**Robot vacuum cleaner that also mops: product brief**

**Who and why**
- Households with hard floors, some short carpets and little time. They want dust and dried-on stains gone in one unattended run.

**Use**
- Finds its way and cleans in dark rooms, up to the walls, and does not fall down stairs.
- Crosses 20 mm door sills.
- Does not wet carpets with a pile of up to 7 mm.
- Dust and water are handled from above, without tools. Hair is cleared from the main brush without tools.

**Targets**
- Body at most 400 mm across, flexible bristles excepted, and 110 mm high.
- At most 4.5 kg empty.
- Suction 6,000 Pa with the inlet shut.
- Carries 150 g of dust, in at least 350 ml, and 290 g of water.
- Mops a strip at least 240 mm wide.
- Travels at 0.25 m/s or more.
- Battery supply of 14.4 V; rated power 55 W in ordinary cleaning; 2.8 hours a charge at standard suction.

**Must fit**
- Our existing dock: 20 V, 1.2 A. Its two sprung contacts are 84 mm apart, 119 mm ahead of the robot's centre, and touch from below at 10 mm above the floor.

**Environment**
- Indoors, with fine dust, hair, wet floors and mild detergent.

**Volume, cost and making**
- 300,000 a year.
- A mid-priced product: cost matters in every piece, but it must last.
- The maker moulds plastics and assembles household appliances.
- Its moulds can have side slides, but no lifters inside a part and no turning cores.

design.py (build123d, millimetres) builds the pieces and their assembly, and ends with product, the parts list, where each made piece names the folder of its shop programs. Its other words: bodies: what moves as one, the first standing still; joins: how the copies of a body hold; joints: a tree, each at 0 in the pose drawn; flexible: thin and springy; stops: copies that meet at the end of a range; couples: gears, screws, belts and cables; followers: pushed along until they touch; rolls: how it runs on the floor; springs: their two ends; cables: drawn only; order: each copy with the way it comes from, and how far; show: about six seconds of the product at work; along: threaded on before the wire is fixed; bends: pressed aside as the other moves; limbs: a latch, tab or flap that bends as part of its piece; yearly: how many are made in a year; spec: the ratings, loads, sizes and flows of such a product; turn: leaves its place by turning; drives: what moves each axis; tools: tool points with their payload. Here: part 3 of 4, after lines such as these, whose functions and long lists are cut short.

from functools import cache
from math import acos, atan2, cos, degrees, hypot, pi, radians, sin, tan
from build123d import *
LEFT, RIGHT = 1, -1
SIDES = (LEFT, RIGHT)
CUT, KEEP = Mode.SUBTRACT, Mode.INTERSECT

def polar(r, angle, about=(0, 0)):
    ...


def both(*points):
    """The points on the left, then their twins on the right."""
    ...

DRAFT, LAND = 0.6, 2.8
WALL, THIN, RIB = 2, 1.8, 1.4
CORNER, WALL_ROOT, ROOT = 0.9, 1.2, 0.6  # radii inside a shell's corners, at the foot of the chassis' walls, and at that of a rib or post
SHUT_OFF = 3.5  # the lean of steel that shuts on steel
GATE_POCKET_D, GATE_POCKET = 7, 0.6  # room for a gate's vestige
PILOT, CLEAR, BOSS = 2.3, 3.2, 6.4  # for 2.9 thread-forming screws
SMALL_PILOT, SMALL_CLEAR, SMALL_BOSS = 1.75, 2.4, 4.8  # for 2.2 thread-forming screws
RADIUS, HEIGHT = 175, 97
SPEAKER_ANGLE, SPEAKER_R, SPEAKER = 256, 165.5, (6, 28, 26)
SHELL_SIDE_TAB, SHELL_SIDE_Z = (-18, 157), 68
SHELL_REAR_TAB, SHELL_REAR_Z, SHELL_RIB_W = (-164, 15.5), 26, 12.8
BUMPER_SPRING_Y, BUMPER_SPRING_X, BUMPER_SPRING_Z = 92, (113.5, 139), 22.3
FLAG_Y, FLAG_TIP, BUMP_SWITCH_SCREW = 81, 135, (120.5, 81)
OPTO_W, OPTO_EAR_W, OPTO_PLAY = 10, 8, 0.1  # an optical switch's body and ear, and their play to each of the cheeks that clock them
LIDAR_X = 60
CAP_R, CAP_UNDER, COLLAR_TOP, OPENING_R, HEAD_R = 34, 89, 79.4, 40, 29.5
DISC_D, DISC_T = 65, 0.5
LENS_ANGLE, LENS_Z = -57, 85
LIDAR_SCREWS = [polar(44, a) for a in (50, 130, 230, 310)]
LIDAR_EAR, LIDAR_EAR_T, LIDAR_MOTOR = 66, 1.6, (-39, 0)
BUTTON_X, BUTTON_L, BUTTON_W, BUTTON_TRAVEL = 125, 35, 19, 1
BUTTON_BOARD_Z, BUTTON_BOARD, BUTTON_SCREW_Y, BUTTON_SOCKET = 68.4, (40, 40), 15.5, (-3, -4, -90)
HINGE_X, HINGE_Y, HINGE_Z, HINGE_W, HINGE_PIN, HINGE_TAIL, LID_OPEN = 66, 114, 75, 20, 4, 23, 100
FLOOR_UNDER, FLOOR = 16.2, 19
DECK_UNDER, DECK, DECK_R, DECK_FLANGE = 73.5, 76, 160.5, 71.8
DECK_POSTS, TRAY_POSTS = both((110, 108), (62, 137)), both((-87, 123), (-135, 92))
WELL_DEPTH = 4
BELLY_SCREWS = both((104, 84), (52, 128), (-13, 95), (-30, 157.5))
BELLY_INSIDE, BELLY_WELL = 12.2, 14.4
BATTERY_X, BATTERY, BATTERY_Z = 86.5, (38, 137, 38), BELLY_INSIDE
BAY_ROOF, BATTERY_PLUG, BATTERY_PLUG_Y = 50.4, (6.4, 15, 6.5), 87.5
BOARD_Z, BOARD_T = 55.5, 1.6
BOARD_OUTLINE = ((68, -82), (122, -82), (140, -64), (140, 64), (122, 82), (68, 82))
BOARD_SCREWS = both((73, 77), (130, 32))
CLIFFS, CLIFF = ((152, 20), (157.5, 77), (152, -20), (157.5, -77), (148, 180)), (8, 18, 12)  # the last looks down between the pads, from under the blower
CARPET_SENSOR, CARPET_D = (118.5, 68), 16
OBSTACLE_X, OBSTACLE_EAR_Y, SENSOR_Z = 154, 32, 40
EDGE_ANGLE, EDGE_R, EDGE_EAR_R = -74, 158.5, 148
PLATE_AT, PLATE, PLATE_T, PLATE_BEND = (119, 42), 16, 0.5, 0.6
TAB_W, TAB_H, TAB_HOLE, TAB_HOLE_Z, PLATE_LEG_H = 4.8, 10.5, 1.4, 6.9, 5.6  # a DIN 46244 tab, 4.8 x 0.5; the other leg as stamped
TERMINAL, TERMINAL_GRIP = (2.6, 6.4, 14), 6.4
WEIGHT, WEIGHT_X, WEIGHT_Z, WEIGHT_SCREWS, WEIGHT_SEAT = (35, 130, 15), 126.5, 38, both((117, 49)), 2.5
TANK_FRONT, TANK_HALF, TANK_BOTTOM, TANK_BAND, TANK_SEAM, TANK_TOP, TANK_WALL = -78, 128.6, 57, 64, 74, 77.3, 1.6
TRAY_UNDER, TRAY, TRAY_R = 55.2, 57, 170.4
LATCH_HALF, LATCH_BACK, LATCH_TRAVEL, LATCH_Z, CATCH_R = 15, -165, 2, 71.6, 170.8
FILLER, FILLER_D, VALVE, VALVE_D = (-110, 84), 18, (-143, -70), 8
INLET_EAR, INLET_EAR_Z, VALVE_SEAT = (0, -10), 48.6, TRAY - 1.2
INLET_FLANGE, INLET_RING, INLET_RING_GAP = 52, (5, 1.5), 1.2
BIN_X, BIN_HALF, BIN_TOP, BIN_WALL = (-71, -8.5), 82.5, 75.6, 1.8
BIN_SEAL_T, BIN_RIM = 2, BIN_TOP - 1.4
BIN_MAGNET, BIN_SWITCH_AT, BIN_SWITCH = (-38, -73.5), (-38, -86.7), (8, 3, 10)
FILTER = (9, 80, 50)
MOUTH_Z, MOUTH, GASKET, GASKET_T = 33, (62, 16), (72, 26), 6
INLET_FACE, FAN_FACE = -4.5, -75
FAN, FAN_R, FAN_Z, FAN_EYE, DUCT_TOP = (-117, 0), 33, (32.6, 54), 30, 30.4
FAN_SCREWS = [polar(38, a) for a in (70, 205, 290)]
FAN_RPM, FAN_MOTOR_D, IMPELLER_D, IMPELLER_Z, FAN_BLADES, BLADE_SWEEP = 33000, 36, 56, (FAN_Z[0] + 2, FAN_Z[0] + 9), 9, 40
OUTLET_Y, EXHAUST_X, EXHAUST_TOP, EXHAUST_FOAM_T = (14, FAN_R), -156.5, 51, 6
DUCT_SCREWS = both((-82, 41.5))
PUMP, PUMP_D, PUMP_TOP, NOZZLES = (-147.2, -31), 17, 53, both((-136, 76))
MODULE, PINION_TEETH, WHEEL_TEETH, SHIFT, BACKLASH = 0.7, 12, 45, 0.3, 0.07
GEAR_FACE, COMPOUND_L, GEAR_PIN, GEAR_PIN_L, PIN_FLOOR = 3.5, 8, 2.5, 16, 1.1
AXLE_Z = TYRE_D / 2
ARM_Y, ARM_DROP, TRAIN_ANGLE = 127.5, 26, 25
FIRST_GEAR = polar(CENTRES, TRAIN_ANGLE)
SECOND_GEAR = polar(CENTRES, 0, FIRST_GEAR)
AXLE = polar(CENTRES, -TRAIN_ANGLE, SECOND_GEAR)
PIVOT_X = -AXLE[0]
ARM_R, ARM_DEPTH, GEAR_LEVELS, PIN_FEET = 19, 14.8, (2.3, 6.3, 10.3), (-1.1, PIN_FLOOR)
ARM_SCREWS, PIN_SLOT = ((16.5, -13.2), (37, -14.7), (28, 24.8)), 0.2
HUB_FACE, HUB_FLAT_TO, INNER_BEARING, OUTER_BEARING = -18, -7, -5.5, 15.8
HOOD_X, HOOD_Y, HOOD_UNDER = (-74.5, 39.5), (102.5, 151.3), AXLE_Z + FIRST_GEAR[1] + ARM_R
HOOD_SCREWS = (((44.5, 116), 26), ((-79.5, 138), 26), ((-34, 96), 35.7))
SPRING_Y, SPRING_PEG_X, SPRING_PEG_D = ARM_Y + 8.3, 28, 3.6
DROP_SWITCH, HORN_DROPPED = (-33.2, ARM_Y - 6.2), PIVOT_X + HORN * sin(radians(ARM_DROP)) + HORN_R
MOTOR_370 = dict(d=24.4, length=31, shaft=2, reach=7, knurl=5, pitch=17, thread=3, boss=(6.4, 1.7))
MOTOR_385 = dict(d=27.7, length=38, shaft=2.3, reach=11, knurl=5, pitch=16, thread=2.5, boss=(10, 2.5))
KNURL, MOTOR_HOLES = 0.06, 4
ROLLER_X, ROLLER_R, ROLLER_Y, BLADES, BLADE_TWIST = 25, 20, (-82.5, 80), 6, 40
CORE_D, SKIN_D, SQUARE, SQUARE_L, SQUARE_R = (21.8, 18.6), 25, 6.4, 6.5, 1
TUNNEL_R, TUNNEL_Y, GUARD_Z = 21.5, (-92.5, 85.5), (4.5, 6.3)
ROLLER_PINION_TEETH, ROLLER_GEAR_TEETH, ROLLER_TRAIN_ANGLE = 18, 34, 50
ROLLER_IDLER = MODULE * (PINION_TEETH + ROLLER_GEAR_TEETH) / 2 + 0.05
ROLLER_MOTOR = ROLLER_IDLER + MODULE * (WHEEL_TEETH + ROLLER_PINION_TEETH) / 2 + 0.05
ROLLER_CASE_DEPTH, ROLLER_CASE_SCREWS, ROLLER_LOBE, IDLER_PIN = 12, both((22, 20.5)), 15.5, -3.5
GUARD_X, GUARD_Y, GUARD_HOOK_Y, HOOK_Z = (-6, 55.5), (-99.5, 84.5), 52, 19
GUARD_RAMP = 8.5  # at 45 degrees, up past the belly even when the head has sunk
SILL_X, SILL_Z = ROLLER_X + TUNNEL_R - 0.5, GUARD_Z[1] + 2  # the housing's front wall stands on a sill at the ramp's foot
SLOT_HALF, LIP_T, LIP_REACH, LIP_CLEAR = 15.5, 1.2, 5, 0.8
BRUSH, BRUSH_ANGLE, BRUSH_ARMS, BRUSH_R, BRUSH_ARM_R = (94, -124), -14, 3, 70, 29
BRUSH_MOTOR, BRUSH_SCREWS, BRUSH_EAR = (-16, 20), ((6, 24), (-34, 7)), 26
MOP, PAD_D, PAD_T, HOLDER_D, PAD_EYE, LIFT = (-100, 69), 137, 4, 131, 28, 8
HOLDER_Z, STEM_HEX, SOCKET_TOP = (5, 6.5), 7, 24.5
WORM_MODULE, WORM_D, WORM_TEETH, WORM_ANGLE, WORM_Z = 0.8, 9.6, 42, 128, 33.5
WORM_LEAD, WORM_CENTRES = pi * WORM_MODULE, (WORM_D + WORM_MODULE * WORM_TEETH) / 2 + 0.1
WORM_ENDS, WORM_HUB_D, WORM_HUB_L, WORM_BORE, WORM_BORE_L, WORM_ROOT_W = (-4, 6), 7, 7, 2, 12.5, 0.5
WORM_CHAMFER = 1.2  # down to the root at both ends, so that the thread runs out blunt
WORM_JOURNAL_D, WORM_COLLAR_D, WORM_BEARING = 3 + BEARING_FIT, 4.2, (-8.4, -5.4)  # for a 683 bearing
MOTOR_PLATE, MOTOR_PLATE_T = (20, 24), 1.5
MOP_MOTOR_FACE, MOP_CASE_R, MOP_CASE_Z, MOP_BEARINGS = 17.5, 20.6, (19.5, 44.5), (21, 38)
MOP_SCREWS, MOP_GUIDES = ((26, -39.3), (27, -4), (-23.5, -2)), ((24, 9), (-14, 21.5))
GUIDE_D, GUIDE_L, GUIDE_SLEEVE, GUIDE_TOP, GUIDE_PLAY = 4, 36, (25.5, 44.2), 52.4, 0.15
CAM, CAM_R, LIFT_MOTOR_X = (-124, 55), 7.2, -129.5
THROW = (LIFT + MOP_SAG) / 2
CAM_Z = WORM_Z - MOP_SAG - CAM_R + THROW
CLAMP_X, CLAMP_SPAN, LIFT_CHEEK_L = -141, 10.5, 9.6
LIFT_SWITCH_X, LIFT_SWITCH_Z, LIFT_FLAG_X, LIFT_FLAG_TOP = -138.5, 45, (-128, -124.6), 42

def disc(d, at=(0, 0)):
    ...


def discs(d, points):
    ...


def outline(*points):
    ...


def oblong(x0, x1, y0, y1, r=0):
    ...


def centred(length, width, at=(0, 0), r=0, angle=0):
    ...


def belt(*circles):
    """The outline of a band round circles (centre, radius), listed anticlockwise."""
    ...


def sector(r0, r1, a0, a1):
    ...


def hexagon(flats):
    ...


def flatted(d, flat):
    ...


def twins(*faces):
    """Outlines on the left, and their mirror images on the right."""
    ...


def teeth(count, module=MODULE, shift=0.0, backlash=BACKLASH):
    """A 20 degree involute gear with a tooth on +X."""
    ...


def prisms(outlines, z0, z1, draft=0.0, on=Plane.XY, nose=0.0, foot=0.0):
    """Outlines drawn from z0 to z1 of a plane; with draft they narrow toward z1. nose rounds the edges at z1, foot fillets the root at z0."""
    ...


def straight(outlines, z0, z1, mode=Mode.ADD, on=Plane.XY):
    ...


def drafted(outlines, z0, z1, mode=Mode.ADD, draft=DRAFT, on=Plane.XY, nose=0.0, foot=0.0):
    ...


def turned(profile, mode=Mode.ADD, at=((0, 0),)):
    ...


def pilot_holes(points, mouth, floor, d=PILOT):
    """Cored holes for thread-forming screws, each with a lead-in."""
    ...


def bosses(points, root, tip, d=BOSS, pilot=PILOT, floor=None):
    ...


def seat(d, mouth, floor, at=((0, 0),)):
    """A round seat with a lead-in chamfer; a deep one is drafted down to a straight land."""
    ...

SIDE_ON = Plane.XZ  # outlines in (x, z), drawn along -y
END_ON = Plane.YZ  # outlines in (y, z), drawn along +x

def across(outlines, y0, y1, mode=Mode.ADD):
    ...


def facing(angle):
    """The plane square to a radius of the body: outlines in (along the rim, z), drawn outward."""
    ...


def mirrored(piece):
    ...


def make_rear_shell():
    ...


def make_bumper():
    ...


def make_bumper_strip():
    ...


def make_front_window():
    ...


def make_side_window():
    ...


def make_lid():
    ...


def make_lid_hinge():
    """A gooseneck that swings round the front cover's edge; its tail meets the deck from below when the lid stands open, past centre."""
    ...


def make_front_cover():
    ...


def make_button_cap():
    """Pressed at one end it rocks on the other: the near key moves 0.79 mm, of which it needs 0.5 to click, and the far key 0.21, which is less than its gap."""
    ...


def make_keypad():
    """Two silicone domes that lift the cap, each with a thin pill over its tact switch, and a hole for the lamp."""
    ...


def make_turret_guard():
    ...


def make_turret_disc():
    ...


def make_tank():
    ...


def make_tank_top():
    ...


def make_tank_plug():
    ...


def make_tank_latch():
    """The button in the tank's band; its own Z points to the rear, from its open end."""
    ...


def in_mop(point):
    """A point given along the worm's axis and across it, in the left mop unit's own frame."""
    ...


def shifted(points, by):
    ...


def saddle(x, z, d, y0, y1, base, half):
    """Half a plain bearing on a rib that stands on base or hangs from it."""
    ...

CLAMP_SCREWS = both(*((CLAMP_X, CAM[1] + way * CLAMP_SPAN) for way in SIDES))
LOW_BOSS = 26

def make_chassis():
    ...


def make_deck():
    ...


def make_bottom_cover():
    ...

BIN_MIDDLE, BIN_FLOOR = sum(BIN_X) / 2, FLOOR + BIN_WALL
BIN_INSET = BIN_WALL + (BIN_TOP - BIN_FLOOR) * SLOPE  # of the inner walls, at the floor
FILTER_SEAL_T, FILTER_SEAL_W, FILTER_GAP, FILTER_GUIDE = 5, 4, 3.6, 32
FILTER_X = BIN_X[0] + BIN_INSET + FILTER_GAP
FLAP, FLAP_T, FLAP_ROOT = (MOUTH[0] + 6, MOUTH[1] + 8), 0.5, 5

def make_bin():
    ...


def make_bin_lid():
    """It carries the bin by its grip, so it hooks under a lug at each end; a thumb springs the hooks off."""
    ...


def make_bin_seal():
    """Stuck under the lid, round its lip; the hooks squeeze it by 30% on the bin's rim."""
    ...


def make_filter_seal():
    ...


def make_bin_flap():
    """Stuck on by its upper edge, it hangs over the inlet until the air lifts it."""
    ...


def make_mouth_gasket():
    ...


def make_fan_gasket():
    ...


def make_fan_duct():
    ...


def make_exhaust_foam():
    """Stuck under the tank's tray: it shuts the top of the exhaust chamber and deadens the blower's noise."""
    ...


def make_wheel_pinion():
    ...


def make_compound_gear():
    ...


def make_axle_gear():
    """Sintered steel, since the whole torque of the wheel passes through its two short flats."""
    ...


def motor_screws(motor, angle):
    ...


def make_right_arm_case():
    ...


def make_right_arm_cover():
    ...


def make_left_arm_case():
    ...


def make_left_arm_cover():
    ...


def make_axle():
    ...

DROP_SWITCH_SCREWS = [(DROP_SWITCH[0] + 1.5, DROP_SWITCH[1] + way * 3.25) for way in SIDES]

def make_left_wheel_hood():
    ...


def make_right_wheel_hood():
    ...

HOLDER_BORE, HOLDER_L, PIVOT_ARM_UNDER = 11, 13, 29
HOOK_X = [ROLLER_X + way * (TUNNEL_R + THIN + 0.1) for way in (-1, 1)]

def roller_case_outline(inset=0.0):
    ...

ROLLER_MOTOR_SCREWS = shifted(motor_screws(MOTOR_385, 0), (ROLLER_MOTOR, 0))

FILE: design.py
@cache
def make_roller_gear_case():
    with BuildPart() as case:
        drafted(roller_case_outline(), ROLLER_CASE_DEPTH, 0)
        drafted(roller_case_outline(1.6), ROLLER_CASE_DEPTH, THIN, CUT, nose=CORNER)
        pilot_holes(ROLLER_CASE_SCREWS, 0, ROLLER_CASE_DEPTH / 2, SMALL_PILOT)
        pilot_holes(ROLLER_CASE_SCREWS, ROLLER_CASE_DEPTH, ROLLER_CASE_DEPTH / 2, SMALL_PILOT)
        drafted(disc(25), 0, -4.6)
        seat(20.97, THIN, -3.7)  # for a 6801 bearing
        straight(disc(17.5), -4.6, 0, CUT)
        drafted(disc(6, (ROLLER_IDLER, 0)), 0, IDLER_PIN - PIN_FLOOR)
        straight(disc(6, (ROLLER_IDLER, 0)), THIN, GEAR_LEVELS[0] - 0.1)
        seat(GEAR_PIN - 0.04, GEAR_LEVELS[0] - 0.1, IDLER_PIN, [(ROLLER_IDLER, 0)])
        straight([disc(MOTOR_385["boss"][0] + 0.1, (ROLLER_MOTOR, 0)), *discs(2.7, ROLLER_MOTOR_SCREWS)], 0, THIN, CUT)
    return case.part


@cache
def make_roller_gear_cover():
    face, boss = ROLLER_CASE_DEPTH + THIN, GEAR_LEVELS[0] + COMPOUND_L + 0.2
    with BuildPart() as cover:
        straight(roller_case_outline(), ROLLER_CASE_DEPTH, face)
        straight(roller_case_outline(1.7) - roller_case_outline(2.7), ROLLER_CASE_DEPTH, ROLLER_CASE_DEPTH - 1)
        straight(disc(6, (ROLLER_IDLER, 0)), ROLLER_CASE_DEPTH, boss)
        seat(GEAR_PIN + 0.05, boss, IDLER_PIN + GEAR_PIN_L + 0.1, [(ROLLER_IDLER, 0)])
        straight(discs(SMALL_CLEAR, ROLLER_CASE_SCREWS), ROLLER_CASE_DEPTH, face, CUT)
    return cover.part


ROLLER_L = ROLLER_Y[1] - ROLLER_Y[0]


def core_body():
    return [(0, 0), (CORE_D[0] / 2, 0), (CORE_D[1] / 2, ROLLER_L), (0, ROLLER_L)]


@cache
def make_roller_core():
    """A tapered tube from the idle end, with the square that the gear drives."""
    with BuildPart() as core:
        turned(core_body())
        drafted(centred(SQUARE, SQUARE, r=SQUARE_R), ROLLER_L, ROLLER_L + SQUARE_L)
        turned([(0, 0), (CORE_D[0] / 2 - WALL, 0), (CORE_D[1] / 2 - WALL, ROLLER_L - WALL), (1.6, ROLLER_L - WALL), (1.5, ROLLER_L + 4.5), (0, ROLLER_L + 4.5)], CUT)
    return core.part


def chevron(section):
    """A section twisted along the roller to its middle, and back."""
    low = Pos(Z=1) * Rot(Z=BLADE_TWIST / 2) * Solid.extrude_linear_with_rotation(section, (0, 0, 0), (0, 0, ROLLER_L / 2 - 1), -BLADE_TWIST)
    return [low, low.mirror(Plane.XY.offset(ROLLER_L / 2))]


@cache
def make_roller_blades():
    """The rubber skin on the core; its blades meet in a V that sweeps dirt to the middle."""
    with BuildSketch() as section:
        Circle(SKIN_D / 2)
        with PolarLocations(0, BLADES):
            add(outline((10, -1), (ROLLER_R - 0.02, -0.5), (ROLLER_R - 0.02, 0.5), (10, 1)))
    with BuildPart() as skin:
        add(chevron(section.face()))
        turned(core_body(), CUT)
    return skin.part


@cache
def make_roller_plug():
    """Closes the core's idle end and carries its steel pin."""
    r = CORE_D[0] / 2 - WALL
    with BuildPart() as plug:
        turned([(1.48, -1.4), (r + 3, -1.4), (r + 3, 0), (r + 0.02, 0), (r - 0.03, 5), (r - 0.4, 5.5), (r - 1.6, 5.5), (r - 1.7, 0.4), (3.3, 0.4), (3.2, 9.4), (0, 9.4), (0, 8.1), (1.48, 8.1)])
    return plug.part


@cache
def make_roller_holder():
    """The idle end's cap, with the seat of a 683 bearing."""
    r = HOLDER_BORE / 2
    with BuildPart() as holder:
        turned([(0, -HOLDER_L), (r - 0.5, -HOLDER_L), (r - 0.12, 0.4 - HOLDER_L), (r, -2), (0, -2)])
        seat(6.97, -2, -5.2)
        drafted(disc(5.6), -5, 1.6 - HOLDER_L, CUT)
    return holder.part


def hook_wedge(x, way, y, top):
    """The guard's hooks and their windows narrow upward, so that the mould's halves shut along their sides."""
    return prisms(centred(10, 10.2, (x + way * 4, y)), GUARD_Z[0], top, SHUT_OFF)[0]


def hook_window(x, way, y, top):
    return hook_wedge(x, way, y, top) & prisms(centred(10, 20, (x - way * 3.7, y)), GUARD_Z[0], top, DRAFT)[0]


@cache
def make_roller_guard():
    (x0, x1), (y0, y1), (under, top) = GUARD_X, GUARD_Y, GUARD_Z
    with BuildPart() as guard:
        foot, crest = x1 - GUARD_RAMP, under + GUARD_RAMP
        across(outline((x0, top + 5), (x0 + 0.2, under + 1.5), (x0 + 2, under), (foot, under), (x1, crest), (x1, crest + 1), (x1 - 1, crest + 1),
                       (x1 - 2 - crest + SILL_Z, SILL_Z), (SILL_X, SILL_Z), (SILL_X, top), (x0 + 1.8, top), (x0 + 1.6, top + 5)), y0, y1)
        straight(oblong(ROLLER_X - SLOT_HALF, ROLLER_X + SLOT_HALF, ROLLER_Y[0] - 1, ROLLER_Y[1] + 0.5, 2), under, top, CUT)
        straight(twins(*(centred(2.5, 11, (x0 + 4, y), 1) for y in (22, 76))), under, top, CUT)
        straight(twins(centred(3.2, 32, (x0 + 4, GUARD_HOOK_Y - 3), 0.8) - centred(4, 2, (x0 + 4, GUARD_HOOK_Y - 3))), under, under + 0.6, CUT)  # finger pads at the rear catches
        # Hooks over windows, ramped both ways so that a hand pulls the guard off, and the cradle that holds the roller's idle end up and in
        for x, way in zip(HOOK_X, (-1, 1)):
            hook = [(2.7, top - 1), (2.5, HOOK_Z + 3), (1.5, HOOK_Z + 3), (0.4, HOOK_Z + 1.1), (0.4, HOOK_Z + 0.65), (1.1, HOOK_Z - 0.05), (1.25, top - 1)]
            for y in (-GUARD_HOOK_Y, GUARD_HOOK_Y):
                add(prisms(outline(*((x + way * u, z) for u, z in hook)), -100, 100, on=SIDE_ON)[0] & hook_wedge(x, way, y, 30))
                add(hook_window(x, way, y, top + 3), mode=CUT)
        across(outline((foot, under), (x1, crest), (x1, under)), y0, y1, CUT)
        end = ROLLER_Y[0] - HOLDER_L - 0.2
        add(saddle(ROLLER_X, ROLLER_R - 0.01, HOLDER_BORE - 0.3, end - 0.6, TUNNEL_Y[0] - 0.4, top, 5))
        drafted(oblong(ROLLER_X - 6, ROLLER_X + 6, end - 1.8, end + 0.15), top, ROLLER_R + 3)
        drafted(centred(3, 2 * GATE_POCKET, (ROLLER_X, end)), ROLLER_R + 3, ROLLER_R - 2, CUT)  # clears the holder's gate
    return guard.part


def lip_line(drop=0.0):
    """The upper face of the guard's lip, from its foot to its tip."""
    x = ROLLER_X - SLOT_HALF
    return [(x - 7, GUARD_Z[0] - drop), (x, GUARD_Z[0] - drop), (x + LIP_REACH, LIP_CLEAR + LIP_T - drop)]


@cache
def make_guard_lip():
    """The soft ramp behind the roller, up which the blades throw the dirt."""
    with BuildPart() as lip:
        across(outline(*lip_line(), *lip_line(LIP_T)[::-1]), *ROLLER_Y)
    return lip.part


# Side brush


TUFT_D, TUFT_HOLE, BRUSH_UNDER, BRUSH_ARM_Z = 2.6, 2.5, 4.6, 7.2
BRUSH_ANGLES, TUFT_DEPTH = range(0, 360, 360 // BRUSH_ARMS), 8

@cache
def brush_blank():
    with BuildPart() as brush:
        turned([(0, BRUSH_UNDER), (8, BRUSH_UNDER), (11, 6.4), (11.2, BRUSH_ARM_Z), (11, 9.4), (5.4, 9.6), (5.2, 15), (0, 15)])
        for a in BRUSH_ANGLES:
            straight(disc(4.4, (0, BRUSH_ARM_Z)), 8, BRUSH_ARM_R, on=facing(a))
        drafted(hexagon(6.2), 15, 9.6, CUT)
        straight(disc(6), BRUSH_UNDER, 7.6, CUT)
        straight(disc(CLEAR), BRUSH_UNDER, 9.6, CUT)
    return brush.part


@cache
def make_side_brush():
    with BuildPart() as brush:
        add(brush_blank())
        for a in BRUSH_ANGLES:
            straight(disc(TUFT_HOLE, (0, BRUSH_ARM_Z)), BRUSH_ARM_R - TUFT_DEPTH, BRUSH_ARM_R, CUT, facing(a))
    return brush.part


@cache
def make_bristle_tuft():
    with BuildPart() as tuft:
        with BuildLine(Plane.XZ) as path:
            Line((BRUSH_ARM_R - TUFT_DEPTH + 1, BRUSH_ARM_Z), (BRUSH_ARM_R + 0.5, BRUSH_ARM_Z))
            Spline((BRUSH_ARM_R + 0.5, BRUSH_ARM_Z), (47, 2.9), (BRUSH_R, TUFT_D / 2 + 0.02), tangents=((1, 0), (1, 0)), tangent_scalars=(0.6, 1))
        with BuildSketch(END_ON.offset(BRUSH_ARM_R - TUFT_DEPTH + 1)):
            with Locations((0, BRUSH_ARM_Z)):
                Circle(TUFT_D / 2)
        sweep(path=path.line)
    return tuft.part


# Mop units


WHEEL_HALF, WORM_BACKLASH = 2.5, 0.1
WORM_ON = Rot(Z=WORM_ANGLE) * Pos(0, -WORM_CENTRES, WORM_Z) * END_ON.location  # Z along the worm


def mop_half(end):
    """One half of the clamshell, from the worm's level to its end: drum, worm tunnel and motor cradle."""
    way, on = 1 if end > WORM_Z else -1, Plane(WORM_ON)
    drum, cradle = WORM_Z + way * (WHEEL_HALF + 0.8 + THIN), MOTOR_370["d"] / 2

    def plan(start, stop, width):
        return centred(stop - start, width, in_mop(((start + stop) / 2, -WORM_CENTRES)), angle=WORM_ANGLE)

    def trough(d, start, stop, mode=Mode.ADD):
        """Half a drum along the worm, with drafted ends."""
        add(prisms(disc(d), start - 1, stop + 1, on=on)[0] & prisms(plan(start, stop, 40), WORM_Z, WORM_Z + way * 20, DRAFT)[0], mode=mode)

    plate, (wide, high), sleeve_end = MOP_MOTOR_FACE - MOTOR_PLATE_T, MOTOR_PLATE, GUIDE_SLEEVE[way > 0]
    drafted(disc(2 * MOP_CASE_R), WORM_Z, drum, nose=THIN)
    drafted(disc(24.6 if way < 0 else 19.6), drum, end, foot=CORNER)
    trough(10.2, WORM_BEARING[0] - 1.5, 0)
    trough(15.6, WORM_BEARING[1] - 0.6, MOP_MOTOR_FACE)
    trough(2 * cradle + 3.2, MOP_MOTOR_FACE - 1.8, MOP_MOTOR_FACE + 17)
    drafted([plan(plate - 1.9, MOP_MOTOR_FACE + 1.9, wide + 3.8), plan(plate - 4.7, plate, 10)], WORM_Z, WORM_Z + way * (cradle + 1.5))
    ears = [belt((in_mop(p), 3.6), (in_mop(q), 4.5)) for p, q in zip(MOP_SCREWS, ((26, -30), (27, -13), (-15, -2)))]
    straight(ears + [belt((in_mop(p), 4.9), ((0, 0), 9)) for p in MOP_GUIDES], WORM_Z, WORM_Z + way * THIN)
    drafted(discs(7.6, map(in_mop, MOP_GUIDES)), WORM_Z, sleeve_end)
    drafted(disc(2 * MOP_CASE_R - 3.6), WORM_Z, drum - way * THIN, CUT, nose=CORNER)
    trough(12.4, WORM_ENDS[0] - 0.4, MOP_MOTOR_FACE + 1, CUT)
    trough(2 * cradle, MOP_MOTOR_FACE - 0.12, MOP_MOTOR_FACE + 40, CUT)
    # The groove of the worm's bearing, which takes its thrust both ways, and the slot of the motor's plate with room for its screws
    trough(5.2, WORM_BEARING[0] - 0.4, 0, CUT)
    trough(7, WORM_BEARING[0] - 0.05, WORM_BEARING[1] + 0.05, CUT)
    drafted(plan(plate - 0.03, MOP_MOTOR_FACE + 0.03, wide + 0.1), WORM_Z + way * (high / 2 + 0.05), WORM_Z, CUT, -DRAFT)
    drafted(plan(plate - 2.8, plate + 0.5, 6.2), WORM_Z + way * (high / 2 - 0.3), WORM_Z, CUT, -DRAFT)
    # The guides bear at the far ends of their sleeves; the second is slotted along the line of the pins
    first, second = map(in_mop, MOP_GUIDES)
    toward, r = degrees(atan2(second[1] - first[1], second[0] - first[0])), (GUIDE_D + GUIDE_PLAY) / 2
    bores = [disc(2 * r, first), belt(*((polar(aside, toward, second), r) for aside in (-0.15, 0.15)))]
    straight(bores, WORM_Z, sleeve_end, CUT)
    drafted(bores, sleeve_end - way * LAND, WORM_Z, CUT, -DRAFT)


@cache
def make_left_mop_case():
    with BuildPart() as case:
        mop_half(MOP_CASE_Z[0])
        drafted(discs(SMALL_BOSS + 0.4, map(in_mop, MOP_SCREWS)), WORM_Z - 1, WORM_Z - 7)
        pilot_holes(map(in_mop, MOP_SCREWS), WORM_Z, WORM_Z - 5.8, SMALL_PILOT)
        drafted(disc(21.3), WORM_Z, MOP_BEARINGS[0] + 5, CUT)
        straight(disc(20.97), MOP_BEARINGS[0] + 5, MOP_BEARINGS[0], CUT)  # for a 6801 bearing
        straight(disc(16), MOP_CASE_Z[0], MOP_BEARINGS[0], CUT)
    return case.part


@cache
def make_left_mop_cover():
    cam = (CAM[0] - MOP[0], CAM[1] - MOP[1])
    with BuildPart() as cover:
        mop_half(MOP_CASE_Z[1])
        straight(belt(((cam[0] + 1, cam[1]), 6), ((-8, -4), 11)) - disc(2 * MOP_CASE_R - 2), WORM_Z, WORM_Z + 2.6)  # the lug that the cam lifts
        drafted(oblong(LIFT_FLAG_X[0] - MOP[0], LIFT_FLAG_X[1] - MOP[0], cam[1] - 0.8, cam[1] + 0.8), WORM_Z + 2.6, LIFT_FLAG_TOP)  # breaks the lift switch's beam in the last 0.5 mm of the lift
        straight(discs(SMALL_CLEAR, map(in_mop, MOP_SCREWS)), WORM_Z, WORM_Z + THIN, CUT)
        seat(15.99, WORM_Z + WHEEL_HALF + 0.8, MOP_BEARINGS[1] + 5)  # for a 688 bearing
        straight(disc(12), WORM_Z, MOP_CASE_Z[1], CUT)
    return cover.part


@cache
def make_right_mop_case():
    return mirrored(make_left_mop_case())


@cache
def make_right_mop_cover():
    return mirrored(make_left_mop_cover())


def spindle_with(wheel):
    """A wheel with a thin web, on a hollow shaft with the pad holder's socket and magnet seat."""
    low, high = MOP_BEARINGS
    with BuildPart() as spindle:
        add(Pos(Z=WORM_Z - WHEEL_HALF) * wheel)
        for way in SIDES:
            straight(disc(27), WORM_Z + way, WORM_Z + way * WHEEL_HALF, CUT)
        turned([(0, 9), (5.5, 9), (5.8, 9.4), (5.95, low), (6.01, low + 0.3), (6.01, low + 5), (7, low + 5), (7.1, WORM_Z), (5.2, WORM_Z), (5.1, high), (4, high), (4, high + 4.7), (3.7, high + 5), (0, high + 5)])
        drafted(hexagon(STEM_HEX + 0.4), 9, SOCKET_TOP, CUT)
        straight(disc(6.15), SOCKET_TOP, SOCKET_TOP + 3, CUT)
        drafted(disc(4.8), high + 5, SOCKET_TOP + 4.6, CUT)
    return spindle.part


def spindle_blank():
    return spindle_with(prisms(disc(WORM_MODULE * (WORM_TEETH + 2)), 0, 2 * WHEEL_HALF)[0])


@cache
def make_mop_spindle():
    """The greased worm wheel has right-hand teeth at the worm's lead angle."""
    twist = degrees(2 * WHEEL_HALF / WORM_D * 2 / WORM_TEETH)
    section = Rot(Z=-twist / 2) * teeth(WORM_TEETH, WORM_MODULE, backlash=WORM_BACKLASH)
    return spindle_with(Solid.extrude_linear_with_rotation(section, (0, 0, 0), (0, 0, 2 * WHEEL_HALF), twist))


@cache
def make_worm():
    tip, root = WORM_D / 2 + WORM_MODULE, WORM_D / 2 - 1.25 * WORM_MODULE
    flank, (start, stop), end = (tip + 0.2 - root) * tan(radians(20)) + WORM_ROOT_W / 2, WORM_ENDS, WORM_ENDS[1] + WORM_HUB_L
    gap = Plane.XZ * outline((root, -WORM_ROOT_W / 2), (tip + 0.2, -flank), (tip + 0.2, flank), (root, WORM_ROOT_W / 2))
    turn = Solid.sweep(gap, Wire([Edge.make_helix(WORM_LEAD, WORM_LEAD, root)]), is_frenet=True)
    with BuildPart() as worm:
        turned([(0, start), (WORM_HUB_D / 2, start), (tip, start + WORM_CHAMFER), (tip, stop - WORM_CHAMFER), (WORM_HUB_D / 2, stop), (WORM_HUB_D / 2, end), (0, end)])
        for k in range(-3, 3):
            add(Pos(Z=k * WORM_LEAD) * turn, mode=CUT)
        straight(disc(WORM_COLLAR_D), start, WORM_BEARING[1])
        straight(disc(WORM_JOURNAL_D), *WORM_BEARING)
        straight(disc(WORM_BORE), end - WORM_BORE_L, end, CUT)
    return worm.part


MOTOR_PLATE_HOLES = [(MOTOR_370["boss"][0] + 0.1, (0, 0)), *((CLEAR, at) for at in both((0, MOTOR_370["pitch"] / 2)))]


@cache
def make_mop_motor_plate():
    """Screwed to the motor's face, and shut in a slot between the halves of the case."""
    with BuildPart() as plate:
        straight(centred(*MOTOR_PLATE, r=1) - [disc(d, at) for d, at in MOTOR_PLATE_HOLES], 0, MOTOR_PLATE_T)
    return plate.part


@cache
def make_lift_cam():
    """An eccentric on the lift motor's flatted shaft."""
    with BuildPart() as cam:
        straight(disc(2 * CAM_R, (0, -THROW)), -2, 2)
        straight(disc(4, (0, -THROW - 2)), -2, 2, CUT)
        straight(flatted(2.96, 1), -2, 2, CUT)
    return cam.part


@cache
def make_motor_clamp():
    with BuildPart() as clamp:
        straight(centred(9, 2 * CLAMP_SPAN + 8, r=3), 0, WALL)
        straight(discs(CLEAR, both((0, CLAMP_SPAN))), 0, WALL, CUT)
        # The post of the lift switch, tied to two cheeks that keep the switch's slot in line with its flag
        post, top, gap = (LIFT_SWITCH_X - CLAMP_X, 0), LIFT_SWITCH_Z - CAM_Z - 5, OPTO_EAR_W + 2 * OPTO_PLAY
        foot = centred(LIFT_CHEEK_L, gap + 2 * THIN, post)
        straight(foot, 0, WALL)
        drafted(foot, WALL, top + WALL + ROOT)
        between = centred(2 * LIFT_CHEEK_L, gap, post)
        drafted(between, top, WALL, CUT)
        straight(between, top, top + WALL, CUT)
        drafted(between, top + WALL, top + WALL + ROOT, CUT, -45)
        drafted(centred(2 * RIB, gap + THIN, post), WALL, top - 1)
        bosses([post], WALL, top)
    return clamp.part


HOLDER_BOSS, STEM_TOP = 1.6, SOCKET_TOP - 2.4


@cache
def make_pad_holder():
    (under, top), r = HOLDER_Z, HOLDER_D / 2
    with BuildPart() as holder:
        turned([(0, HOLDER_BOSS), (PAD_EYE / 2 - 1, HOLDER_BOSS), (PAD_EYE / 2 - 0.3, 2.3), (PAD_EYE / 2 - 0.2, under), (r, under), (r - 0.1, top - 0.6), (r - 1.5, top + 0.6), (r - 4, top + 0.6), (r - 7, top),
                (PAD_EYE / 2 - 2, top), (PAD_EYE / 2 - 2.1, 3.4), (0, 3.4)])
        # Water slots, and the ribs between them
        straight([sector(34, 40, a + 11, a + 49) for a in range(0, 360, 60)], under, top, CUT)
        straight([centred(31, 2.6, polar(27.5, a), 1, a) for a in range(0, 360, 60)], top, top + 1.2)
        drafted(disc(9), 3.4, 9)
        drafted(hexagon(STEM_HEX + 0.25), 9, STEM_TOP)
        drafted(disc(3.8), HOLDER_BOSS, STEM_TOP - 8.5, CUT)
        pilot_holes([(0, 0)], STEM_TOP, STEM_TOP - 7.2)
    return holder.part


FRINGE, FRINGE_DEPTH = 72, 1.6


def pad_edge():
    return [polar(PAD_D / 2 - FRINGE_DEPTH * (k % 4 > 1), 90 * k / FRINGE) for k in range(4 * FRINGE)]


@cache
def make_mop_pad():
    with BuildPart() as pad:
        straight(outline(*pad_edge()) - disc(PAD_EYE), 0, PAD_T)
    return pad.part


@cache
def make_pad_fastener():
    with BuildPart() as tape:
        straight(disc(HOLDER_D - 4) - disc(84), PAD_T, HOLDER_Z[0])
    return tape.part


# Circuit boards


@cache
def make_main_board():
    with BuildPart() as board:
        straight(outline(*BOARD_OUTLINE) - discs(CLEAR, BOARD_SCREWS), 0, BOARD_T)
    return board.part


@cache
def make_button_board():
    with BuildPart() as board:
        straight(centred(*BUTTON_BOARD) - discs(SMALL_CLEAR, both((0, BUTTON_SCREW_Y))), 0, BOARD_T)
    return board.part


# Standard parts


@cache
def pan_screw(d, length, head_d, head_h, point):
    with BuildPart() as screw:
        turned([(0, -length), (d / 10 if point > 1 else d * 0.38, -length), (d / 2, point - length), (d / 2, 0), (head_d / 2, 0), (head_d / 2, head_h * 0.55), (head_d * 0.33, head_h), (0, head_h)])
        straight([centred(head_d / 2, d / 5, angle=a) for a in (0, 90)], head_h, head_h * 0.45, CUT)
    return screw.part


def tapping(d, length):
    return pan_screw(d, length, 1.9 * d, round(0.83 * d, 1), 0.8 * d)


@cache
def make_dowel(d, length):
    with BuildPart() as pin:
        Cylinder(d / 2, length, align=(Align.CENTER, Align.CENTER, Align.MIN))
        chamfer(pin.edges().filter_by(GeomType.CIRCLE), d / 10)
    return pin.part


@cache
def make_knurled_pin(d, length):
    with BuildPart() as pin:
        add(make_dowel(d, length))
        straight(disc(d + KNURL), 0.5, 5)
    return pin.part


@cache
def make_tube(outer, inner, length):
    with BuildPart() as tube:
        straight(disc(outer) - disc(inner), 0, length)
    return tube.part


BEARINGS = {"683": (3, 7, 3), "684": (4, 9, 4), "686": (6, 13, 5), "688": (8, 16, 5), "6801": (12, 21, 5)}


def bearing_ring(size, outer):
    bore, outside, width = BEARINGS[size]
    race = bore + 0.32 * (outside - bore)
    return make_tube(outside, race + 0.1, width) if outer else make_tube(race, bore, width)


@cache
def make_e_clip(groove, outside, thickness):
    with BuildPart() as clip:
        straight(disc(outside) - disc(groove) - outline((0, -0.45 * groove), (outside, -0.7 * groove), (outside, 0.7 * groove), (0, 0.45 * groove)), 0, thickness)
    return clip.part


@cache
def make_grip_ring(outside, wire):
    with BuildPart() as clip:
        Torus((outside - wire) / 2, wire / 2, major_angle=300)
    return clip.part


@cache
def make_o_ring(bore, cord):
    with BuildPart() as seal:
        Torus((bore + cord) / 2, cord / 2)
    return seal.part


# Springs: wire, outside diameter, working coils, free length, fitted length
ARM_SPRING = (0.8, 8, 37, 44, SPRING_PEG_X - PIVOT_X - SPRING_PEG_D)  # 10 N at the tyre, all that the empty robot holds down; stretched far, so that it keeps most of this as the wheel drops
ARM_SPRING_TENSION = 2  # N, wound in; the free length lies inside the hooks, which reach beyond the fitted length round both pegs
BUMPER_SPRING = (0.5, 6.5, 12, 31.5, BUMPER_SPRING_X[1] - BUMPER_SPRING_X[0] - 0.1)
MOP_SPRING = (0.6, 9.2, 11, 25, TRAY_UNDER - WORM_Z - THIN)
LATCH_SPRING = (0.4, 4.6, 6, 13, LATCH_TRAVEL + 7.25)


def coil(wire, outside, coils, free, fitted):
    """The room that a spring takes as fitted."""  # coils and hooks are not drawn
    return make_tube(outside, outside - 2 * wire, fitted)


def make_arm_spring():
    return coil(*ARM_SPRING)


def make_bumper_spring():
    return coil(*BUMPER_SPRING)


def make_mop_spring():
    return coil(*MOP_SPRING)


def make_latch_spring():
    return coil(*LATCH_SPRING)


# Bought units


@cache
def make_motor(d, length, shaft, reach, knurl, pitch, thread, boss, encoder=False):
    """The can, with its face at z = 0 and its tapped holes on Y."""
    with BuildPart() as motor:
        r, high = boss[0] / 2, boss[1]
        turned([(0, high), (r, high), (r, 0), (d / 2 - 0.6, 0), (d / 2, -0.6), (d / 2, -length), (r, -length), (r, -length - 1.5), (0, -length - 1.5)])
        straight([centred(2, 0.6, at) for at in both((0, d / 2 - 4))], -length, -length - 2.5)
        if encoder:
            straight([disc(d - 1) - disc(6)], -length - 1.4, -length - 2.6)
            straight(centred(3, 10, (9, 0)), -length - 2.6, -length - 5.5)
        straight(discs(thread, both((0, pitch / 2))), 0, -MOTOR_HOLES, CUT)
        straight(disc(shaft + 0.06), high, -length - 3, CUT)
    return motor.part


@cache
def make_motor_shaft(d, length, shaft, reach, knurl, pitch, thread, boss, encoder=False):
    with BuildPart() as rotor:
        straight(disc(shaft), reach, -length - (5.5 if encoder else 1.5))
        straight(disc(shaft + KNURL), reach, reach - knurl)
        if encoder:
            straight(disc(13), -length - 3, -length - 5.5)
    return rotor.part


@cache
def make_lift_motor():
    with BuildPart() as motor:  # N20 gearmotor
        straight(centred(12, 10), 0, -9)
        straight(disc(12) & centred(12, 10), -9, -24)
        straight(disc(4), 0, 0.7)
        straight(disc(3.06), 0.7, -6, CUT)
    return motor.part


@cache
def make_lift_shaft():
    with BuildPart() as shaft:
        straight(disc(3), -5.9, 2)
        straight(flatted(3, 1), 2, 10)
    return shaft.part


@cache
def make_brush_motor():
    with BuildPart() as unit:
        straight(belt(((0, 0), 12), (BRUSH_MOTOR, 17)), FLOOR + 0.3, 31)
        straight([belt((at, 3.8), (BRUSH_MOTOR, 8)) - disc(CLEAR, at) for at in BRUSH_SCREWS], BRUSH_EAR, BRUSH_EAR + WALL)
        turned([(0, 31), (16, 31), (16, 49.5), (15, 50.5), (4, 50.5), (4, 52), (0, 52)], at=[BRUSH_MOTOR])
        straight(disc(8.1), FLOOR, 28, CUT)
    return unit.part


@cache
def make_brush_shaft():
    with BuildPart() as shaft:
        straight(disc(8), 27.9, 15.2)
        straight(hexagon(6), 15.2, 9.6)
        straight(disc(3), 9.6, 17, CUT)
    return shaft.part


@cache
def make_blower():
    low, high = FAN_Z
    with BuildPart() as blower:
        mouth_x, (y0, y1) = EXHAUST_X - 2.2 - FAN[0], OUTLET_Y
        straight([disc(2 * FAN_R), oblong(mouth_x, 0, y0, y1)], low, high - 4)
        straight(oblong(mouth_x, mouth_x + 3, y0, y1), high - 4, EXHAUST_TOP)
        straight([belt((at, 3.8), ((0, 0), 14)) - disc(CLEAR, at) for at in FAN_SCREWS], low, low + WALL)
        straight([disc(2 * FAN_R - 3), oblong(mouth_x, 0, y0 + 1.5, y1 - 1.5)], low + 1.5, high - 5.5, CUT)
        straight(disc(FAN_EYE), low, low + 2, CUT)
        straight(disc(FAN_MOTOR_D), IMPELLER_Z[1] + 0.6, high - 1.2)
        straight(centred(32, 26, r=3), high - 1.2, high)
        straight(disc(3.06), IMPELLER_Z[1], high - 1, CUT)
    return blower.part


@cache
def make_impeller():
    """Shrouded, with blades swept back; it turns anticlockwise as seen from above."""
    (low, high), tip, shaft_end = IMPELLER_Z, IMPELLER_D / 2, FAN_Z[1] - 1.1
    with BuildPart() as impeller:
        turned([(0, shaft_end), (1.5, shaft_end), (1.5, high), (tip, high), (tip, high - 1.2), (9, high - 1.2), (3, low + 2), (0, low + 2)])
        straight([centred(16, 1, polar(tip - 7, a), angle=a - BLADE_SWEEP) for a in range(0, 360, 360 // FAN_BLADES)], low + 1, high - 1.2)
        straight(disc(IMPELLER_D) - disc(FAN_EYE), low, low + 1)
    return impeller.part


@cache
def make_lidar():
    with BuildPart() as lidar:
        straight(belt(((0, 0), 32), (LIDAR_MOTOR, 13.5)), 63, 71.5)
        straight([belt((at, 4), ((0, 0), 16)) - disc(CLEAR, at) for at in LIDAR_SCREWS], LIDAR_EAR + WALL - LIDAR_EAR_T, LIDAR_EAR + WALL)
        straight(disc(24.4, LIDAR_MOTOR), 63, 51)
        straight(centred(6, 12, (33.5, 0)), 63.5, 68.5)
        straight(disc(25.1), 71.5, 65, CUT)
    return lidar.part


@cache
def make_lidar_head():
    with BuildPart() as head:
        turned([(0, 65.1), (12.5, 65.1), (12.5, 72), (HEAD_R, 72), (HEAD_R, 91), (HEAD_R - 1.5, 92.5), (0, 92.5)])
        straight(disc(7, (0, LENS_Z)), HEAD_R - 5, HEAD_R, CUT, facing(LENS_ANGLE))
        straight(disc(4, (0, LENS_Z)), HEAD_R - 5, HEAD_R, CUT, facing(LENS_ANGLE + 60))
    return head.part


@cache
def make_lidar_lens():
    with BuildPart() as lens:
        straight(disc(7, (0, LENS_Z)), HEAD_R - 5, HEAD_R - 0.6, on=facing(LENS_ANGLE))
    return lens.part


@cache
def make_battery():
    with BuildPart() as pack:
        Box(*BATTERY, align=(Align.CENTER, Align.CENTER, Align.MIN))
        fillet(pack.edges().filter_by(Axis.Y), 5)
    return pack.part


@cache
def make_battery_plug():
    with BuildPart() as plug:
        straight(centred(*BATTERY_PLUG[:2], r=1), 0, BATTERY_PLUG[2])
    return plug.part


@cache
def make_filter():
    thick, wide, high = FILTER
    with BuildPart() as panel:
        straight(oblong(0, thick, -wide / 2, wide / 2), 0, high)
        for x, way in ((0, 1), (thick, -1)):
            straight([outline((x, y - 1.8), (x + way * 6, y), (x, y + 1.8)) for y in range(-32 + way, 33, 4)], FILTER_SEAL_W, high - FILTER_SEAL_W, CUT)
    return panel.part


PUMP_PORT_Z = 49


@cache
def make_pump():
    """Upright, with the inlet and one outlet toward -Y and the other outlet toward +Y."""
    with BuildPart() as pump:
        straight(disc(PUMP_D), FLOOR, 40)
        straight(centred(15, 15, r=3), 40, PUMP_TOP)
        across(disc(3, (3, PUMP_PORT_Z)), 0, -12)
        across(disc(3, (-2, PUMP_PORT_Z - 6)), 12, -12)
    return pump.part


@cache
def make_water_inlet():
    """A barbed elbow whose probe opens the tank's valve. It stands on the chassis, so its hose is on before the deck comes down over it."""
    with BuildPart() as elbow:
        turned([(0, PUMP_PORT_Z - 2.5), (3.5, PUMP_PORT_Z - 2.5), (3.5, INLET_FLANGE - 1.2), (4.5, INLET_FLANGE - 1.2), (4.5, INLET_FLANGE), (2.5, INLET_FLANGE), (2.5, VALVE_SEAT - 0.5),
                (2, VALVE_SEAT), (2, TRAY + 2.2), (1.4, TRAY + 2.8), (0, TRAY + 2.8)])
        straight(belt((INLET_EAR, 3.8), ((0, 0), 3)) - disc(CLEAR, INLET_EAR), INLET_EAR_Z, INLET_EAR_Z + WALL)
        across(disc(3, (0, PUMP_PORT_Z)), 0, 8)
        straight(disc(1.6), PUMP_PORT_Z - 0.8, TRAY + 6, CUT)
        across(disc(1.5, (0, PUMP_PORT_Z)), 0, 8, CUT)
    return elbow.part


@cache
def make_tank_valve():
    with BuildPart() as valve:
        r = VALVE_D / 2  # a grommet, with a flange on each side of the tank's floor
        turned([(2.5, -1), (r + 1.5, -1), (r + 1.5, 0), (r + 0.2, 0), (r + 0.2, TANK_WALL), (r + 0.8, TANK_WALL), (r, TANK_WALL + 0.8), (1.8, TANK_WALL + 0.8), (1.8, 0)])
    return valve.part


@cache
def make_cliff_sensor():
    with BuildPart() as sensor:
        straight(centred(*CLIFF[:2], r=2), 0, CLIFF[2])
        straight(discs(5, both((0, 4))), 0, 1.5, CUT)
    return sensor.part


@cache
def make_carpet_sensor():
    with BuildPart() as sensor:
        turned([(0, 1), (6, 1), (6.5, 0), (CARPET_D / 2, 0), (CARPET_D / 2, 11), (0, 11)])
    return sensor.part


@cache
def make_obstacle_sensor():
    with BuildPart() as sensor:
        straight(oblong(-6, 7, -27, 27, 1.5), 0, 14)
        straight(centred(8, 2 * OBSTACLE_EAR_Y + 8, r=3) - discs(CLEAR, both((0, OBSTACLE_EAR_Y))), 0, WALL)
        straight(discs(7, [(y, 7) for y in (-20, 0, 20)]), 7, 9, on=END_ON)
    return sensor.part


@cache
def make_edge_sensor():
    ear = (EDGE_EAR_R - EDGE_R, 0)
    with BuildPart() as sensor:
        straight(centred(10, 26, r=1.5), 0, 16)
        straight(belt((ear, 3.8), ((0, 0), 4.5)) - disc(CLEAR, ear), 0, WALL)
        straight(discs(6, [(y, 7) for y in (-7, 7)]), 5, 6, on=END_ON)
    return sensor.part


@cache
def make_bump_switch():
    """A slotted optical switch; the bumper's flag, or a mop unit's, breaks its beam at half its height."""
    x = FLAG_TIP - 0.3
    ear = (BUMP_SWITCH_SCREW[0], 0)
    with BuildPart() as switch:
        straight(oblong(x - 9, x, -OPTO_W / 2, OPTO_W / 2) - oblong(x - 4.5, x, -1.5, 1.5), FLOOR, LOW_BOSS + WALL)
        straight(oblong(ear[0] - 3.5, x - 8, -OPTO_EAR_W / 2, OPTO_EAR_W / 2) - disc(CLEAR, ear), LOW_BOSS, LOW_BOSS + WALL)
    return switch.part


@cache
def make_bin_switch():
    with BuildPart() as switch:
        straight(centred(*BIN_SWITCH[:2], r=0.5), 0, BIN_SWITCH[2])
    return switch.part


@cache
def make_terminal():
    """A push-on receptacle in its sleeve; its rolled edges are a little closer than the tab is thick."""
    with BuildPart() as terminal:
        straight(centred(*TERMINAL[:2], r=0.8), 0, TERMINAL_GRIP + 1.5)
        straight(disc(TERMINAL[0]), TERMINAL_GRIP + 1.5, TERMINAL[2])
        straight(centred(PLATE_T - 0.04, TAB_W), 0, TERMINAL_GRIP, CUT)
    return terminal.part


SWITCH_T = 5.8


@cache
def make_drop_switch():
    """A microswitch lying flat."""
    with BuildPart() as switch:
        straight(oblong(-4, 3, -6.4, 6.4) - discs(SMALL_CLEAR, both((-1.5, 3.25))), 0, SWITCH_T)
        straight(oblong(3, 3.6, 1, 2.2), 1.5, SWITCH_T - 1.5)
    return switch.part


@cache
def make_drop_switch_leaf():
    """The arm's horn presses it in by 1.2 mm in the last 2 degrees of the wheel's drop."""
    reach = DROP_SWITCH[0] - HORN_DROPPED + 1.2
    with BuildPart() as leaf:
        straight(outline((3, 6), (3, 5), (reach, -8.5), (reach + 0.15, -8.5), (3.15, 5), (3.15, 6)), 1, SWITCH_T - 1)
    return leaf.part


@cache
def make_speaker():
    thick, wide, high = SPEAKER
    with BuildPart() as speaker:
        Box(thick, wide, high)
        straight(disc(20), thick / 2 - 1, thick / 2, CUT, END_ON)
    return speaker.part


# Places


FLIP = Rot(X=180)


def meshed(turn, count, mate_count, toward):
    """How far a gear is turned to mesh with one that is turned so, and from which it lies in that direction."""
    return toward + 180 - 180 / mate_count - (turn - toward) * count / mate_count


def in_arm(side, at=(0, 0), z=0.0, turn=0.0):
    frame = Plane((PIVOT_X, side * ARM_Y, AXLE_Z), x_dir=(1, 0, 0), z_dir=(0, side, 0))
    return frame.location * Pos(at[0], -side * at[1], z) * Rot(Z=-side * turn)


def on_hood(side):
    return Pos(DROP_SWITCH[0], side * DROP_SWITCH[1], HOOD_UNDER + THIN + SWITCH_T / 2) * Rot(X=90 - side * 90) * Rot(Z=180) * Pos(Z=-SWITCH_T / 2)


def in_roller_case(at=(0, 0), z=0.0, turn=0.0):
    slope = polar(1, ROLLER_TRAIN_ANGLE)
    return Plane((ROLLER_X, TUNNEL_Y[1], ROLLER_R), x_dir=(slope[0], 0, slope[1]), z_dir=(0, 1, 0)).location * Pos(*at, z) * Rot(Z=turn)


def on_roller(z=0.0):
    return in_roller_case(z=ROLLER_Y[0] - TUNNEL_Y[1] + z)


def on_mop(side, z=0.0, at=(0, 0)):
    return Pos(MOP[0] + at[0], side * (MOP[1] + at[1]), z)


def on_spindle(side, z=0.0):
    return on_mop(side, z) * Rot(Z=side * (WORM_ANGLE - 90))


def on_worm(side, along=0.0):
    return on_mop(side) * Rot(Z=side * WORM_ANGLE) * Pos(along, -side * WORM_CENTRES, WORM_Z) * END_ON.location * Rot(Z=90 - side * 90)


def lengthwise(x, y, z):
    return Pos(x, y, z) * END_ON.location


def crosswise(x, y, z):
    return Pos(x, y, z) * SIDE_ON.location


def down(points, z):
    return [Pos(*at, z) for at in points]


def up(points, z):
    return [Pos(*at, z) * FLIP for at in points]


SECOND_TURN = meshed(0, WHEEL_TEETH, PINION_TEETH, 180 - TRAIN_ANGLE)
FIRST_TURN = meshed(SECOND_TURN, WHEEL_TEETH, PINION_TEETH, 180)
PINION_TURN = meshed(FIRST_TURN, WHEEL_TEETH, PINION_TEETH, 180 + TRAIN_ANGLE)
IDLER_TURN = meshed(0, ROLLER_GEAR_TEETH, PINION_TEETH, 0)
ROLLER_PINION_TURN = meshed(IDLER_TURN, WHEEL_TEETH, ROLLER_PINION_TEETH, 0)
LATCH_PLACE = Pos(LATCH_BACK, 0, LATCH_Z) * facing(180).location
ON_FILTER = Pos(FILTER_X, 0, BIN_FLOOR + 0.06) * Rot(Y=-DRAFT)
ON_FLAP = Pos(BIN_X[1] - BIN_INSET, 0, BIN_FLOOR) * Rot(Y=DRAFT) * lengthwise(-FLAP_T, 0, MOUTH_Z + 1.5 - BIN_FLOOR)
ON_BRUSH = Pos(*BRUSH) * Rot(Z=BRUSH_ANGLE)
NAME = {LEFT: "left", RIGHT: "right"}

# Screws by size, and under each size by what they hold
SCREWS = {
    "Long screw": {
        "deck": down(DECK_POSTS, DECK_UNDER - WELL_DEPTH + WALL) + down(TRAY_POSTS, TRAY_UNDER - WELL_DEPTH + WALL),
        "shell": down(both(SHELL_SIDE_TAB), SHELL_SIDE_Z + WALL) + down(both(SHELL_REAR_TAB), SHELL_REAR_Z + WALL),
        "hoods": [place for at, z in HOOD_SCREWS for place in down(both(at), z + WALL)],
        "belly": up(BELLY_SCREWS, BELLY_WELL),
        "lidar": up(shifted(LIDAR_SCREWS, (LIDAR_X, 0)), LIDAR_EAR + WALL - LIDAR_EAR_T),
        "board": down(BOARD_SCREWS, BOARD_Z + BOARD_T),
        "blower": down(shifted(FAN_SCREWS, FAN), FAN_Z[0] + WALL),
        "duct": down(DUCT_SCREWS, LOW_BOSS + WALL),
        "brush motor": down(shifted(BRUSH_SCREWS, BRUSH), BRUSH_EAR + WALL),
        "clamps": down(CLAMP_SCREWS, CAM_Z + 5 + WALL),
        "lift switches": down(both((LIFT_SWITCH_X, CAM[1])), LIFT_SWITCH_Z + WALL),
        "inlet": down(shifted([INLET_EAR], VALVE), INLET_EAR_Z + WALL),
        "sensors": down([*both((OBSTACLE_X, OBSTACLE_EAR_Y)), polar(EDGE_EAR_R, EDGE_ANGLE)], SENSOR_Z + WALL) + down(both(BUMP_SWITCH_SCREW), LOW_BOSS + WALL),
    },
    "Holder screw": {NAME[side]: [on_mop(side, STEM_TOP)] for side in SIDES},
    "Small screw": {
        **{f"{NAME[side]} arm": [in_arm(side, at, ARM_DEPTH + THIN) for at in ARM_SCREWS] for side in SIDES},
        **{f"{NAME[side]} mop": [on_mop(side, WORM_Z + THIN, in_mop(at)) for at in MOP_SCREWS] for side in SIDES},
        "roller cover": [in_roller_case(at, ROLLER_CASE_DEPTH + THIN) for at in ROLLER_CASE_SCREWS],
        "roller case": [in_roller_case(at, -WALL) * FLIP for at in ROLLER_CASE_SCREWS],
        "buttons": up(both((BUTTON_X, BUTTON_SCREW_Y)), BUTTON_BOARD_Z),
    },
    "Switch screw": {"switches": down(both(*DROP_SWITCH_SCREWS), HOOD_UNDER + THIN + SWITCH_T)},
    "Wheel motor screw": {NAME[side]: [in_arm(side, at, THIN) for at in motor_screws(MOTOR_370, TRAIN_ANGLE)] for side in SIDES},
    "Mop motor screw": {NAME[side]: [on_worm(side, MOP_MOTOR_FACE - MOTOR_PLATE_T) * FLIP * Pos(*at) for _, at in MOTOR_PLATE_HOLES[1:]] for side in SIDES},
    "Weight screw": {"weight": up(WEIGHT_SCREWS, WEIGHT_Z - WEIGHT_SEAT)},
    "Roller motor screw": {"roller": [in_roller_case(at, THIN) for at in ROLLER_MOTOR_SCREWS]},
}


def screw_places(piece):
    return [place for places in SCREWS[piece].values() for place in places]


def screws(piece, job):
    """The names of the copies that do that job."""
    jobs = [name for name, places in SCREWS[piece].items() for _ in places]
    return [f"{piece}-{k}" for k, name in enumerate(jobs, 1) if name == job]


if __name__ == "__main__":
    assembly = Compound(children=[
        Pos() * make_chassis(),  # Chassis-1
        Pos() * make_bottom_cover(),  # Bottom cover-1
        Pos() * make_deck(),  # Deck-1
        Pos() * make_rear_shell(),  # Rear shell-1
        Pos() * make_bumper(),  # Bumper-1
        Pos() * make_bumper_strip(),  # Bumper strip-1
        Pos() * make_front_window(),  # Front window-1
        Pos() * make_side_window(),  # Side window-1
        *[lengthwise(BUMPER_SPRING_X[0] + 0.05, side * BUMPER_SPRING_Y, BUMPER_SPRING_Z) * make_bumper_spring() for side in SIDES],  # Bumper spring
        Pos() * make_lid(),  # Lid-1
        *[crosswise(HINGE_X, side * HINGE_Y, HINGE_Z) * make_lid_hinge() for side in SIDES],  # Lid hinge
        Pos() * make_front_cover(),  # Front cover-1
        Pos(BUTTON_X, 0) * make_button_cap(),  # Button cap-1
        Pos(BUTTON_X, 0) * make_keypad(),  # Keypad-1
        Pos(BUTTON_X, 0, BUTTON_BOARD_Z) * make_button_board(),  # Button board-1
        Pos(LIDAR_X, 0) * make_turret_guard(),  # Turret guard-1
        Pos(LIDAR_X, 0, HEIGHT - DISC_T) * make_turret_disc(),  # Turret disc-1
        Pos(LIDAR_X, 0) * make_lidar(),  # Lidar-1
        Pos(LIDAR_X, 0) * make_lidar_head(),  # Lidar head-1
        Pos(LIDAR_X, 0) * make_lidar_lens(),  # Lidar lens-1
        Pos() * make_tank(),  # Tank-1
        Pos() * make_tank_top(),  # Tank top-1
        Pos(*FILLER, TANK_TOP - TANK_WALL) * make_tank_plug(),  # Tank plug-1
        Pos(*VALVE, TANK_BOTTOM) * make_tank_valve(),  # Tank valve-1
        LATCH_PLACE * make_tank_latch(),  # Tank latch-1
        LATCH_PLACE * Pos(Z=-LATCH_TRAVEL - 0.05) * make_latch_spring(),  # Latch spring-1
        Pos(*VALVE) * make_water_inlet(),  # Water inlet-1
        Pos(*VALVE, INLET_FLANGE + INLET_RING_GAP / 2) * make_o_ring(*INLET_RING),  # Inlet ring-1
        Pos(*PUMP) * make_pump(),  # Pump-1
        Pos() * make_bin(),  # Bin-1
        Pos() * make_bin_lid(),  # Bin lid-1
        Pos(BIN_MIDDLE, 0, BIN_TOP - BIN_SEAL_T) * make_bin_seal(),  # Bin seal-1
        Pos(*BIN_SWITCH_AT, FLOOR) * make_bin_switch(),  # Bin switch-1
        ON_FILTER * make_filter(),  # Filter-1
        ON_FILTER * lengthwise(-FILTER_SEAL_T, 0, FILTER[2] / 2) * make_filter_seal(),  # Filter seal-1
        ON_FLAP * make_bin_flap(),  # Bin flap-1
        *[lengthwise(x, 0, MOUTH_Z) * make_mouth_gasket() for x in (INLET_FACE - GASKET_T, FAN_FACE)],  # Mouth gasket
        Pos() * make_fan_duct(),  # Fan duct-1
        Pos(*FAN, DUCT_TOP) * make_fan_gasket(),  # Fan gasket-1
        Pos(*FAN) * make_blower(),  # Blower-1
        Pos(*FAN) * make_impeller(),  # Impeller-1
        Pos(Z=TRAY_UNDER - EXHAUST_FOAM_T) * make_exhaust_foam(),  # Exhaust foam-1
        in_arm(LEFT) * make_left_arm_case(),  # Left arm case-1
        in_arm(RIGHT) * make_right_arm_case(),  # Right arm case-1
        in_arm(LEFT) * make_left_arm_cover(),  # Left arm cover-1
        in_arm(RIGHT) * make_right_arm_cover(),  # Right arm cover-1
        Pos() * make_left_wheel_hood(),  # Left wheel hood-1
        Pos() * make_right_wheel_hood(),  # Right wheel hood-1
        *[in_arm(side, turn=TRAIN_ANGLE) * make_motor(**MOTOR_370, encoder=True) for side in SIDES],  # Wheel motor
        *[in_arm(side) * make_motor_shaft(**MOTOR_370, encoder=True) for side in SIDES],  # Wheel motor shaft
        *[in_arm(side, z=GEAR_LEVELS[0] - 0.3, turn=PINION_TURN) * make_wheel_pinion() for side in SIDES],  # Wheel pinion
        *[in_arm(side, FIRST_GEAR, GEAR_LEVELS[0], FIRST_TURN) * make_compound_gear() for side in SIDES],  # Compound gear
        *[in_arm(side, SECOND_GEAR, GEAR_LEVELS[1], SECOND_TURN) * make_compound_gear() for side in SIDES],  # Second gear
        *[in_arm(side, at, foot) * make_dowel(GEAR_PIN, GEAR_PIN_L) for at, foot in zip((FIRST_GEAR, SECOND_GEAR), PIN_FEET) for side in SIDES],  # Gear pin
        *[in_arm(side, AXLE, GEAR_LEVELS[2]) * make_axle_gear() for side in SIDES],  # Axle gear
        *[in_arm(side, AXLE) * make_axle() for side in SIDES],  # Axle
        *[in_arm(side, AXLE, INNER_BEARING) * bearing_ring("686", False) for side in SIDES],  # Hub bearing inner ring
        *[in_arm(side, AXLE, INNER_BEARING) * bearing_ring("686", True) for side in SIDES],  # Hub bearing outer ring
